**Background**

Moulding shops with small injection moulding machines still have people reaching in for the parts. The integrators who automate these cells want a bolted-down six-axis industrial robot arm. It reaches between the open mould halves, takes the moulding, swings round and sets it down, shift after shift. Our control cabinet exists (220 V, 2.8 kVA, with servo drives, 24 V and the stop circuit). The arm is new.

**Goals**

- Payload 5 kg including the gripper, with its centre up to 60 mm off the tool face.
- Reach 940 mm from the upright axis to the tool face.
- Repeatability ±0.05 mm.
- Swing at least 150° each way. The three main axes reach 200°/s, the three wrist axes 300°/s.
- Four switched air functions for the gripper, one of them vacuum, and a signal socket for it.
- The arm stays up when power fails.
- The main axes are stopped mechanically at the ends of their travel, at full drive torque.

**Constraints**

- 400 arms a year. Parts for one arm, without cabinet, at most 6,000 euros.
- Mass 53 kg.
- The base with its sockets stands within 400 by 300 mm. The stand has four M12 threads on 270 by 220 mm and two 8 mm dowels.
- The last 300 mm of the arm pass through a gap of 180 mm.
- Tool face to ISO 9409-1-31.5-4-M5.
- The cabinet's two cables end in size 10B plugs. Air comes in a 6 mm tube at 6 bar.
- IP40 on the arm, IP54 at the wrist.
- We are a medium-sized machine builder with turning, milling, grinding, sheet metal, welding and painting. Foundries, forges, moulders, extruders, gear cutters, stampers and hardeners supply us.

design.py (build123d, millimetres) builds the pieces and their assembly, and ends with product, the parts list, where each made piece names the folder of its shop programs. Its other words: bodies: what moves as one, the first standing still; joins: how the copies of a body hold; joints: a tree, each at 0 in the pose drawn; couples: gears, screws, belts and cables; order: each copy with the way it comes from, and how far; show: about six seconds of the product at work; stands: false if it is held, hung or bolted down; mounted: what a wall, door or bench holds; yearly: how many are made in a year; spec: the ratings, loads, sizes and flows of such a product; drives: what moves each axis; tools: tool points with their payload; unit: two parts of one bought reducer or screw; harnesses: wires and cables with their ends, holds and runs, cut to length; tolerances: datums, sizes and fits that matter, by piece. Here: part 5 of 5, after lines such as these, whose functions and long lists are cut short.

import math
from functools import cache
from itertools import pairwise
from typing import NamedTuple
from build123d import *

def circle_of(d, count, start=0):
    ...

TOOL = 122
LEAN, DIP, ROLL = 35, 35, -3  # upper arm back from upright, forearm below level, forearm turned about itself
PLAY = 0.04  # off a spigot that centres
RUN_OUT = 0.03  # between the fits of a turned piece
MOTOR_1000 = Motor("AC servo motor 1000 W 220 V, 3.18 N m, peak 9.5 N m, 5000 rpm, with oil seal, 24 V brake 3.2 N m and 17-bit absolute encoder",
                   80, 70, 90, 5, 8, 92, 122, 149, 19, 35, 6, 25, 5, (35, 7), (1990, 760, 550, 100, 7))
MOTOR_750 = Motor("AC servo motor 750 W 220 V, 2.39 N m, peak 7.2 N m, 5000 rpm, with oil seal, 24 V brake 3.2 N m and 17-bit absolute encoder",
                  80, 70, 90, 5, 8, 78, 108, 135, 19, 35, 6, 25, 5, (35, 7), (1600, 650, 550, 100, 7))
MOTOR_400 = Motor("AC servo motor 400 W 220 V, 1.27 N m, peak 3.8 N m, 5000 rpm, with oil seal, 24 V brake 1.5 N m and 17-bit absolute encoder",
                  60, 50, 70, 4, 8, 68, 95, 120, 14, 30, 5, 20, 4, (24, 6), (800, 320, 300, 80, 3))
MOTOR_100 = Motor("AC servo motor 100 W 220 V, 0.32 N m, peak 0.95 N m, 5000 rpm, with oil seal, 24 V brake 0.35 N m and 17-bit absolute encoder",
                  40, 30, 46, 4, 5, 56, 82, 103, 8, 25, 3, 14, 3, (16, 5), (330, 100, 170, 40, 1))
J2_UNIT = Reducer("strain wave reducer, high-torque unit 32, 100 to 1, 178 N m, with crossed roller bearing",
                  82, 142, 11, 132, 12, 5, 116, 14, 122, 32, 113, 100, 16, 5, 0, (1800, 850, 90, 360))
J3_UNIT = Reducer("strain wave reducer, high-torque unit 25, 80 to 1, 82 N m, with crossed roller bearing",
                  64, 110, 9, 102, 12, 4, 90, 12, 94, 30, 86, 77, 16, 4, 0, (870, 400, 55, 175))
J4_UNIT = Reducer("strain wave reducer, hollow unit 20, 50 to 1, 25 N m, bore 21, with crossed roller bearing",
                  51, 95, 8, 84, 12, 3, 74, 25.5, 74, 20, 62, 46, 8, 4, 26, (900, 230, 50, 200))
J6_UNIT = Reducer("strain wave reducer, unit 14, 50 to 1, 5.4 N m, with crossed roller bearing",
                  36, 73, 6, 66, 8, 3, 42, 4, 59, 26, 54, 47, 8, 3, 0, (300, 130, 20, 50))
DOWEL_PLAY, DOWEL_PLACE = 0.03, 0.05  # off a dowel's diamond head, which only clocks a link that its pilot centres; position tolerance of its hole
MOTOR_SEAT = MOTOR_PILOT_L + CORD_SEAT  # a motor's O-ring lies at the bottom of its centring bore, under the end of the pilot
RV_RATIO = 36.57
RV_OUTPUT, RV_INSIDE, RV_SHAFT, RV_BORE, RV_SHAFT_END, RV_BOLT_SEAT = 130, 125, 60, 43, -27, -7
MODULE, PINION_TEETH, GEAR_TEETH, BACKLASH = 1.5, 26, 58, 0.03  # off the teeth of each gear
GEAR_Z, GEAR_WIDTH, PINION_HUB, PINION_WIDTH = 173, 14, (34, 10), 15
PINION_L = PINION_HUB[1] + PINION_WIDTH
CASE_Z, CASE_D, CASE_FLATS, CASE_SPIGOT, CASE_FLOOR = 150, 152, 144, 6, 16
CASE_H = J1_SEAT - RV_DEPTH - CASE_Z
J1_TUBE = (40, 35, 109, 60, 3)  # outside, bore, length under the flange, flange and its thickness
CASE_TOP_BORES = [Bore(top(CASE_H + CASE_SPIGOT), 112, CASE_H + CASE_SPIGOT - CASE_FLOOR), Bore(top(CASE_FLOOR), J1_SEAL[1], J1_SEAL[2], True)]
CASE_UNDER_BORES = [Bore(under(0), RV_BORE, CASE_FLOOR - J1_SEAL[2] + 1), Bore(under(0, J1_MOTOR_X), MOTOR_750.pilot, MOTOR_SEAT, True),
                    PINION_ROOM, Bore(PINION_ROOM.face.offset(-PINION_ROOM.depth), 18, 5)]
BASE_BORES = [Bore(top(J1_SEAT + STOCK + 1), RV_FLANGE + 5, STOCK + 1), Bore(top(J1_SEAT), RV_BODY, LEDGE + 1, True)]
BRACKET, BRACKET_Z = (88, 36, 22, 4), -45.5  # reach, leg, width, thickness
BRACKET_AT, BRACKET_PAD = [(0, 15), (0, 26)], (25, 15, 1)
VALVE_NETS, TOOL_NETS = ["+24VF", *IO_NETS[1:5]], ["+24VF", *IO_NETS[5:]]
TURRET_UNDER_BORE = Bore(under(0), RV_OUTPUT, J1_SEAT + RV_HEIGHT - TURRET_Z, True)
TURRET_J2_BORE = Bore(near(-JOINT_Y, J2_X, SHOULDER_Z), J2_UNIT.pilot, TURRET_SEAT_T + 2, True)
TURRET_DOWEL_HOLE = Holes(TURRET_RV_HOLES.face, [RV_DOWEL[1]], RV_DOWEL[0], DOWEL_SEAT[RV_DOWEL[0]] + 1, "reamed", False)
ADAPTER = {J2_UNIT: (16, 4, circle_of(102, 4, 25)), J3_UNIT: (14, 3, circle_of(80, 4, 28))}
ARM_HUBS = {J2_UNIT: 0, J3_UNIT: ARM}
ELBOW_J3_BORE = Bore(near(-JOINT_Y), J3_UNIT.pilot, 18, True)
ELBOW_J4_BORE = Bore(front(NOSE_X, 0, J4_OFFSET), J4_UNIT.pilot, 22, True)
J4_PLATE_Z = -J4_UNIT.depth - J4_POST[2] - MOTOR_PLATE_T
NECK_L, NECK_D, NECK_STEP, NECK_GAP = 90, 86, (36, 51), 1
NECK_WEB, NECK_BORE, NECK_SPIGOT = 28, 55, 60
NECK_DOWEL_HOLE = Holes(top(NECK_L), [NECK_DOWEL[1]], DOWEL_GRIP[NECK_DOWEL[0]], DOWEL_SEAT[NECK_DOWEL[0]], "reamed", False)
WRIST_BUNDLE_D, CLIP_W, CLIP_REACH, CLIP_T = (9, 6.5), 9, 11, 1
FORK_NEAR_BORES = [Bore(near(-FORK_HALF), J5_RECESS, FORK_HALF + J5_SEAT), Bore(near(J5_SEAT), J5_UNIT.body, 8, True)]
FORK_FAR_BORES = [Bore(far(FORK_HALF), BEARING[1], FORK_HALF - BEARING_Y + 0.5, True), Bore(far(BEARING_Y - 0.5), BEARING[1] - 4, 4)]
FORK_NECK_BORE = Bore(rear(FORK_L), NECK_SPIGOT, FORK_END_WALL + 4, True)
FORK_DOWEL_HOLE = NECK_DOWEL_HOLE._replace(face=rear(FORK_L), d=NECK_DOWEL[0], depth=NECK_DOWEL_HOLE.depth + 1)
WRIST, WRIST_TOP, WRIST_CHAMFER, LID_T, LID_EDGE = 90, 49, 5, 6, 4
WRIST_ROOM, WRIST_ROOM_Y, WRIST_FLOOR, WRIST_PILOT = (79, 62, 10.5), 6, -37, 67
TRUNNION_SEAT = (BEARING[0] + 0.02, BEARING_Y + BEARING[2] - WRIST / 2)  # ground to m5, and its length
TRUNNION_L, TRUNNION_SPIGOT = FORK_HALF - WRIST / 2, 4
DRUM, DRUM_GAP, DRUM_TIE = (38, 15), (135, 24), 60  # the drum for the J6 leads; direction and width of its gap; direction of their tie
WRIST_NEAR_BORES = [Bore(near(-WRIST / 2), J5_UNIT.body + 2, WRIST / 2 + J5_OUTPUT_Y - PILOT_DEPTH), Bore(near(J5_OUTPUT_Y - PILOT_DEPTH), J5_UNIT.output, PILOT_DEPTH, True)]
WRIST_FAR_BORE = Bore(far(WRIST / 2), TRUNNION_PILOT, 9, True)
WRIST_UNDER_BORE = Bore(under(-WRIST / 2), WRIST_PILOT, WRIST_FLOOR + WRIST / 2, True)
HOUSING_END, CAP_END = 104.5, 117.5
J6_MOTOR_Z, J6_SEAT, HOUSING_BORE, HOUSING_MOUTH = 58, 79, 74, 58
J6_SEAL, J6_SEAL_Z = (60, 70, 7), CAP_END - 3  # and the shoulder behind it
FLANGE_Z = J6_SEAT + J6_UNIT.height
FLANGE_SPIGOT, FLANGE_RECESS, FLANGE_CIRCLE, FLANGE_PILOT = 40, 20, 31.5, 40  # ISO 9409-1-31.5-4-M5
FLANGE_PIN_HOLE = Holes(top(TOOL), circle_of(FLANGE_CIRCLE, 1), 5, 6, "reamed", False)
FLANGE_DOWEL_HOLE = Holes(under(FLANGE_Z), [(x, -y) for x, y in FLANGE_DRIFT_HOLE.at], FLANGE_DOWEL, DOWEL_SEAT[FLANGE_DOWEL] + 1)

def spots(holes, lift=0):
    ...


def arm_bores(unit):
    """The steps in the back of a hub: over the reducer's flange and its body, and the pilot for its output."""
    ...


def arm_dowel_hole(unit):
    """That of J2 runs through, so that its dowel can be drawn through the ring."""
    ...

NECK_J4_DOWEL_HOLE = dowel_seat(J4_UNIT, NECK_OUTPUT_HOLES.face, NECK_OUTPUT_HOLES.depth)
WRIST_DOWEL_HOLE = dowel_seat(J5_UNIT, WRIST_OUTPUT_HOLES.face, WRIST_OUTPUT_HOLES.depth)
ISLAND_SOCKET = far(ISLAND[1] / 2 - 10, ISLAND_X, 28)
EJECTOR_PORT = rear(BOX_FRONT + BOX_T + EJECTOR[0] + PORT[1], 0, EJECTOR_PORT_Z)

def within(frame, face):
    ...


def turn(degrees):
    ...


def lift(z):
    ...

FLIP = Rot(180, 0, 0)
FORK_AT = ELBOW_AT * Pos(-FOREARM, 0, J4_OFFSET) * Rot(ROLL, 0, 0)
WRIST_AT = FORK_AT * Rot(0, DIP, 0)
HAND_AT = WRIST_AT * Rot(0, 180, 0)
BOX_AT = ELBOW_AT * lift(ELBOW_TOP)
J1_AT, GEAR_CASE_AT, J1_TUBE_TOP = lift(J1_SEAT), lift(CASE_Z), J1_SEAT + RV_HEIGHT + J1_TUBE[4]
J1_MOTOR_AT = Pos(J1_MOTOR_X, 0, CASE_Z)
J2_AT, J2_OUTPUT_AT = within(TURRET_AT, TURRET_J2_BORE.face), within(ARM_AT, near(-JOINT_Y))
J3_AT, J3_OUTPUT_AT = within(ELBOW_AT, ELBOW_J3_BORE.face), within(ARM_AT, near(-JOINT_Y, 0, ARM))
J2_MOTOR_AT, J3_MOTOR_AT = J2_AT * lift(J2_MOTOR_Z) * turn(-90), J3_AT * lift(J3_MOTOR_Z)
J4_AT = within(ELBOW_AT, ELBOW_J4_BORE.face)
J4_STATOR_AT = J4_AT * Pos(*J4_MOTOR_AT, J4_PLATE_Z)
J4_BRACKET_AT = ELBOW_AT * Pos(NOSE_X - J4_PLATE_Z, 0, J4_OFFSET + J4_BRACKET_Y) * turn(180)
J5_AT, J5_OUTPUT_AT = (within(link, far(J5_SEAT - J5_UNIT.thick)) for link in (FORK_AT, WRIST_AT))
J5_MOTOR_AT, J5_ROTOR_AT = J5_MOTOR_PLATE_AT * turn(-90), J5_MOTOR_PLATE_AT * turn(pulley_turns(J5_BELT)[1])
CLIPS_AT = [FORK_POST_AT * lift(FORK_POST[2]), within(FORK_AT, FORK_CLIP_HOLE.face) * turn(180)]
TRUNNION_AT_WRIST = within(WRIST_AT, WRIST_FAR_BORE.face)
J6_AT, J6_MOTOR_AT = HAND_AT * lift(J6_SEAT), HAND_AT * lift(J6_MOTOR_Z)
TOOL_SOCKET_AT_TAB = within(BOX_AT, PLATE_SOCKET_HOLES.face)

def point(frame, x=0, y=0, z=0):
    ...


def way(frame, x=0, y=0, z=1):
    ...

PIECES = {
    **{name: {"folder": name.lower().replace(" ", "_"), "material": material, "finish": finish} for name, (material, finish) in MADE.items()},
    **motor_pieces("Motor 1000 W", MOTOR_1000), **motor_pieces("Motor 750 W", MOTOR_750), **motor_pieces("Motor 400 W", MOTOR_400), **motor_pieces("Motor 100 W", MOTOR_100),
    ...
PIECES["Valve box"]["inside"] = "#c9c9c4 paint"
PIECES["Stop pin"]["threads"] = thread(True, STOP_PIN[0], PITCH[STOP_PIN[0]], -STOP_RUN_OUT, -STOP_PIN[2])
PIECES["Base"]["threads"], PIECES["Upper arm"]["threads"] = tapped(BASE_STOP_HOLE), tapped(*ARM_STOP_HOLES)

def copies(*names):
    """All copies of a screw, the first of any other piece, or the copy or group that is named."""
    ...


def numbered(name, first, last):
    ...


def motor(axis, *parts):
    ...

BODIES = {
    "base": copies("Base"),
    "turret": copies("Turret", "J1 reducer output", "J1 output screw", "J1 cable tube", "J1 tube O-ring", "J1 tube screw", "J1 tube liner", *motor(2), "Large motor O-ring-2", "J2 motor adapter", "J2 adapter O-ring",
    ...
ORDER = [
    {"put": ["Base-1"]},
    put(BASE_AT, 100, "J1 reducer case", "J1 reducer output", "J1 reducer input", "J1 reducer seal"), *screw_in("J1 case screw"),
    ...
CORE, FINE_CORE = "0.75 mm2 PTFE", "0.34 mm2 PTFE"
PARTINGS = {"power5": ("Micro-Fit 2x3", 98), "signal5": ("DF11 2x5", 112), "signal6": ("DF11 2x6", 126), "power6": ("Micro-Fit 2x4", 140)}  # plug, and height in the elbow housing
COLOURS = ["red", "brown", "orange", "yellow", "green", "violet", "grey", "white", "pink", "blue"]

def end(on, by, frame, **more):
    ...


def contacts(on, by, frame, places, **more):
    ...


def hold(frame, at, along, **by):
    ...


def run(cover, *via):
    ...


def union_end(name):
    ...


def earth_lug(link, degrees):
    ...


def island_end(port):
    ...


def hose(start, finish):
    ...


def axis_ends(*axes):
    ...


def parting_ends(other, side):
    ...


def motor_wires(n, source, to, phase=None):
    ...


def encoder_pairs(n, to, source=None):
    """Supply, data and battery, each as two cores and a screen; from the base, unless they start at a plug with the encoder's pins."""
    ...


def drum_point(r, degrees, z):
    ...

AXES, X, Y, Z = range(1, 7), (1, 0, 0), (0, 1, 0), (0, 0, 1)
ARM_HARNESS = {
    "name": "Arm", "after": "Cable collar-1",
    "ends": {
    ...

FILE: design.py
FOREARM_HARNESS = {
    "name": "Forearm", "after": "Fork post-1",
    "ends": {**parting_ends("Arm", 1), **axis_ends(5, 6), "fork earth": earth_lug("Fork", 180)},
    "holds": {
        "bracket": hold(J4_BRACKET_AT, (10 - BRACKET[0], 0, -BRACKET_PAD[2] - WRIST_BUNDLE_D[0] / 2), X, tie="Harness bracket-2"),
        **{name: hold(CLIPS_AT[k], (0, -CLIP_REACH, WRIST_BUNDLE_D[k] / 2 + CLIP_T), X, by=f"{name.title()} clip-1", after="Fork clip-1") for k, name in enumerate(("fork", "cheek"))},
        "drum": hold(TRUNNION_AT_WRIST * turn(DRUM_TIE), ((DRUM[0] + WRIST_BUNDLE_D[1]) / 2, 0, TRUNNION_L + 11), Y, tie="Trunnion-1"),
        "b6": hold(TRUNNION_AT_WRIST, (0, 0, 2), Z),
    },
    "runs": [
        *[[name, 60, "bracket"] for name in PARTINGS],
        run("braid", "bracket", 262, point(J4_AT, z=J4_PLATE_Z), point(J4_AT, z=NECK_WEB), "fork"),
        ["fork", 115, point(FORK_AT, 175, 20, 25), point(FORK_AT, 170, 58, 22), "m5"], ["fork", 125, point(FORK_AT, 175, 20, 25), point(FORK_AT, 170, 55, 24), "e5"], ["fork", 85, "fork earth"],
        run("braid", "fork", 140, point(FORK_AT, 168, 10, -22), point(FORK_AT, 142, 40, -30), point(FORK_AT, 120, 63, -30), "cheek"),
        run("braid", "cheek", 316, *[drum_point(r, a, z) for r, a, z in ((38, -365, 5), (35, -320, 5), (31, -275, 6), (35, -230, 7), (39, -185, 8), (48, -140, 9), (50, -100, 10), (32, -55, 11))], "drum"),
        run("braid", "drum", 62, drum_point(18, 60, 9), drum_point(8, 120, 0), "b6"),
        ["b6", 110, point(WRIST_AT, 22, 28, 0), point(WRIST_AT, 30, 24, 28), point(WRIST_AT, 10, 25, 44), "m6"], ["b6", 110, point(WRIST_AT, -22, 28, 0), point(WRIST_AT, -30, 24, 28), point(WRIST_AT, -10, 25, 44), "e6"],
    ],
    "wires": [wire for n in (5, 6) for wire in motor_wires(n, f"power{n}", f"m{n}", FINE_CORE)],
    "cables": [pair for n in (5, 6) for pair in encoder_pairs(n, f"e{n}", f"signal{n}")],
}


def box_lead(name, ref, nets, far_end, *via):
    return {"name": name, "after": "Valve plate screw-1", "ends": {"board": {"board": "Valve board-1", "ref": ref}, "far": far_end}, "runs": [run("braid", "board", *via, "far")],
            "wires": [[net, f"board.{pin}", f"far.{pin}", f"AWG24 {colour}", 0.3] for pin, (net, colour) in enumerate(zip(nets, COLOURS), 1)]}


def box_hose(name, port, far_end, *via):
    return {"name": name, "after": "Valve plate screw-1", "ends": {"island": island_end(port), "far": far_end}, "runs": [["island", *via, "far"]], "cables": [hose("island", "far")]}


HARNESSES = [
    ARM_HARNESS, FOREARM_HARNESS,
    box_lead("Valves", "J2", VALVE_NETS, end("Valve island-1", "JST XH 5", within(BOX_AT, ISLAND_SOCKET)), 130, point(BOX_AT, -15, 64, 50), point(BOX_AT, 35, 70, 40)),
    box_lead("Tool", "J3", TOOL_NETS, contacts("Tool socket-1", "solder", TOOL_SOCKET_AT_TAB * lift(-10) * FLIP, circle_of(10, 6)), 280,
             point(BOX_AT, 15, 70, 32), point(BOX_AT, 70, 70, 12), point(BOX_AT, 88, 20, 8), point(BOX_AT, 84, -38, 14), point(BOX_AT, 74, -58, 24)),
    box_hose("Air tap", "tap", union_end("Self-sealing union-1"), 42),
    *[box_hose(f"Air {k}", port, union_end(f"Bulkhead union-{k + 1}"), length) for k, (port, length) in enumerate((("port1", 160), ("port2", 160), ("port4", 165)), 1)],
    box_hose("Vacuum", "port3", end("Vacuum ejector-1", "fitting", within(BOX_AT, EJECTOR_PORT)), 150),
]


def hinge(name, on, moves, frame, travel=None, pose=0):
    return {"name": name, "type": "hinge", "on": on, "moves": moves, "at": point(frame), "axis": way(frame), **({"range": [end - pose for end in travel]} if travel else {})}


def drive(axis, rated, peak, speed):
    return {"joint": f"J{axis}", "by": motor(axis, "stator", "rotor"), "rated": rated, "peak": peak, "speed": speed, "brake": True}


def strain_wave(axis, follower, ratio):
    return {"follows": f"J{axis} {follower}", "drive": f"J{axis}", "ratio": ratio, "between": copies(f"J{axis} wave generator", f"J{axis} flexspline"), "unit": True}


DOWELLED = {"Turret": [TURRET_DOWEL_HOLE], "Upper arm": [arm_dowel_hole(unit) for unit in ARM_HUBS], "Neck": [NECK_J4_DOWEL_HOLE, NECK_DOWEL_HOLE],
            "Fork": [FORK_DOWEL_HOLE], "Wrist body": [WRIST_DOWEL_HOLE], "Tool flange": [FLANGE_DOWEL_HOLE, FLANGE_PIN_HOLE]}
BORED = {"Base": BASE_BORES, "Gear case": CASE_TOP_BORES + CASE_UNDER_BORES, "Turret": [TURRET_UNDER_BORE, TURRET_J2_BORE], "Upper arm": [b for unit in ARM_HUBS for b in arm_bores(unit)],
         "Elbow housing": [ELBOW_J3_BORE, ELBOW_J4_BORE], "Fork": [*FORK_NEAR_BORES, *FORK_FAR_BORES, FORK_NECK_BORE], "Wrist body": [*WRIST_NEAR_BORES, WRIST_FAR_BORE, WRIST_UNDER_BORE]}


def adapter_fits(unit, m):
    return [(m.pilot, "H7", MOTOR_SEAT / 2), (unit.spline - PLAY, "js7", ADAPTER[unit][0] + 1)]


FITS = {  # diameters round a piece's axis: size as drawn, ISO 286 band, and a z on them
    "Gear case": [(RV_INSIDE - PLAY, "js7", CASE_H + CASE_SPIGOT / 2)],  # its spigot sets the centre distance of the J1 gears
    "Pinion": [(MOTOR_750.shaft, "H7", PINION_L / 2)], "Centre gear": [(RV_SHAFT, "H7", GEAR_WIDTH - 1)], "J1 cable tube": [(J1_TUBE[0] - PLAY, "js7", -J1_TUBE[2] / 2)],
    "J2 motor adapter": adapter_fits(J2_UNIT, MOTOR_1000), "J3 motor adapter": adapter_fits(J3_UNIT, MOTOR_400),
    "Neck": [(J4_UNIT.output, "H7", J4_UNIT.height - 1), (NECK_SPIGOT - PLAY, "js7", NECK_L + 1)], "Trunnion": [(TRUNNION_SEAT[0], "js5", TRUNNION_SEAT[1] / 2)],
    "Output housing": [(WRIST_PILOT - PLAY, "js7", WRIST / 2 - 1), (MOTOR_100.pilot, "H7", J6_MOTOR_Z + 2), (J6_UNIT.pilot, "H7", J6_SEAT - 2), (HOUSING_BORE, "H7", HOUSING_END - 2)],
    "Front cap": [(HOUSING_BORE - PLAY, "js7", HOUSING_END - 1), (J6_SEAL[1], "H8", J6_SEAL_Z - 2)],
    "Tool flange": [(FLANGE_PILOT - PLAY, "js7", FLANGE_Z - 1), (J6_SEAL[0], "h8", J6_SEAL_Z - 2), (FLANGE_SPIGOT, "h8", TOOL - 2), (FLANGE_RECESS, "H7", TOOL - 2)],
}
GROUND = {"J1 cable tube": J1_TUBE[0] - PLAY, "Trunnion": TRUNNION_SEAT[0], "Tool flange": J6_SEAL[0]}  # to Ra 0.4


def tolerances(piece):
    fits = [{"at": [0, 0, z], "d": d, "size": band, "position": RUN_OUT, **({"ra": 0.4} if GROUND.get(piece) == d else {})} for d, band, z in FITS.get(piece, [])]
    bores = [{"at": point(b.face.location, z=-1), "d": b.d, "size": "H7"} for b in BORED.get(piece, []) if b.fit]
    dowels = [{"at": point(spots(hole)[0], z=-2), "d": hole.d, "size": "H7", "position": DOWEL_PLACE} for hole in DOWELLED.get(piece, [])]
    return {"general": "ISO 2768-mK", "features": fits + bores + dowels}


product = {
    "name": "Six-axis industrial robot arm, 5 kg, 940 mm",  # nominal; as drawn 871 to the wrist centre and 993 to the tool face
    "yearly": 400,
    "pieces": PIECES,
    "bodies": BODIES,
    "joins": [
        *[[standoff, "Side plate-1", "press"] for standoff in numbered("Clinch standoff", 1, 4)],
        *[[insert, "Valve plate-1", "press"] for insert in numbered("Clinch standoff", 5, 8) + numbered("Clinch nut", 1, 5)],
        *[[f"Blanking plug-{k}", f"Bulkhead union-{k + 1}", "press"] for k in (1, 2, 3)],  # gripped by the union's collet
        *[[f"Chafe pad-{k}", f"Harness bracket-{k}", "glue"] for k in (1, 2)],
        *[[f"Stop buffer-{k}", f"Stop pin-{k}", "press"] for k in (1, 2, 3)],
        ["Dowel 6x16-1", "J1 reducer output-1", "press"], ["Pull dowel-1", "Upper arm-1", "press"], ["Dowel 4x12-1", "Upper arm-1", "press"],
        ["Dowel 4x12-2", "Neck-1", "press"], ["Dowel 3x10-1", "Wrist body-1", "press"], ["Dowel 3x10-2", "Tool flange-1", "press"],
        ["Dowel 4x12-3", "Neck-1", "press"], ["Sealing cap-2", "Turret-1", "press"], ["Grease pipe grommet-1", "Base-1", "press"],
        *[[cap, "Upper arm-1", "press"] for cap in numbered("Small sealing cap", 1, 2)],
        *[[f"Collar grommet-{k}", f"Cable collar-{k}", "press"] for k in (1, 2)], ["Saddle liner-1", "Cable saddle-1", "clamp"],
        ["J1 lip seal-1", "Gear case-1", "press"], ["J6 lip seal-1", "Front cap-1", "press"], ["Sealing cap-1", "Fork-1", "press"], ["J1 tube liner-1", "J1 cable tube-1", "press"],
        ["Riser grommet-1", "Elbow housing-1", "press"], ["Wrist bearing inner ring-1", "Trunnion-1", "press"],
    ],
    "joints": [  # buffers lie just past both ends of J1, J2 and J3; the controller limits the wrist's axes, and keeps the hand off turret and base
        hinge("J1", "base", "turret", J1_AT, (-170, 170)),
        hinge("J2", "turret", "upper arm", J2_AT * FLIP, (-98, 80), LEAN),
        hinge("J3", "upper arm", "elbow", J3_AT * FLIP, (-80, 95), -LEAN - DIP),
        hinge("J4", "elbow", "forearm", J4_AT * FLIP, (-180, 180), ROLL),
        hinge("J5", "forearm", "wrist", J5_AT, (-120, 120), DIP - 90),
        hinge("J6", "wrist", "flange", J6_AT, (-360, 360)),
        hinge("J1 input", "base", "J1 input", J1_AT), hinge("J4 input", "elbow", "J4 input", J4_AT * FLIP), hinge("J5 input", "forearm", "J5 input", J5_AT),
        hinge("J1 rotor", "base", "J1 rotor", J1_MOTOR_AT), hinge("J2 rotor", "turret", "J2 rotor", J2_MOTOR_AT * FLIP), hinge("J3 rotor", "elbow", "J3 rotor", J3_MOTOR_AT * FLIP),
        hinge("J4 rotor", "elbow", "J4 rotor", J4_STATOR_AT * FLIP), hinge("J5 rotor", "forearm", "J5 rotor", J5_MOTOR_AT * FLIP), hinge("J6 rotor", "wrist", "J6 rotor", J6_MOTOR_AT),
    ],
    "couples": [
        {"follows": "J1 input", "drive": "J1", "ratio": RV_RATIO, "between": ["J1 reducer input-1", "J1 reducer output-1"], "unit": True},
        {"follows": "J1 rotor", "drive": "J1 input", "ratio": -GEAR_TEETH / PINION_TEETH, "between": ["Pinion-1", "Centre gear-1"]},
        strain_wave(2, "rotor", -100), strain_wave(3, "rotor", 80), strain_wave(4, "input", -50), strain_wave(5, "input", -50), strain_wave(6, "rotor", -50),
        {"follows": "J4 rotor", "drive": "J4 input", "between": ["J4 motor pulley-1", "J4 hollow pulley-1"], "belt": "J4 belt-1"},
        {"follows": "J5 rotor", "drive": "J5 input", "between": ["J5 motor pulley-1", "J5 input pulley-1"], "belt": "J5 belt-1"},
    ],
    # Motor torque times ratio, less a quarter to a third lost in the gearing; J2, J3 and J6 are also held to what their reducers bear
    "drives": [drive(1, 150, 440, 237), drive(2, 178, 430, 267), drive(3, 70, 175, 370), drive(4, 17, 50, 337), drive(5, 11, 32, 600), drive(6, 5.4, 18, 588)],
    "tools": [{"on": "Tool flange-1", "at": point(HAND_AT, z=TOOL), "payload_kg": 5}],  # J5 holds the full load with its centre up to 75 mm off the tool face
    "tolerances": {piece: tolerances(piece) for piece in {**BORED, **FITS}},
    "harnesses": HARNESSES,
    "order": ORDER,
    "show": [
        {"move": {"J1": -70, "J2": -65, "J3": 100, "J4": 0, "J5": 55, "J6": 0}, "seconds": 1.4},
        {"move": {"J1": -70, "J2": -65, "J3": 100, "J4": 90, "J5": -30, "J6": 90}, "seconds": 0.8},
        {"move": {"J1": -40, "J2": -20, "J3": 95, "J4": 90, "J5": 20, "J6": 180}, "seconds": 1},
        {"move": {"J1": 105, "J2": -85, "J3": 65, "J4": 0, "J5": 20, "J6": -180}, "seconds": 1.8},
        {"move": {"J1": 0, "J2": 0, "J3": 0, "J4": 0, "J5": 0, "J6": 0}, "seconds": 1.5},
    ],
    "stands": False,
    "mounted": ["Base-1"],
    "spec": {"grams": 53000, "volts": 220, "watts": 2800, "ip": 40},
}
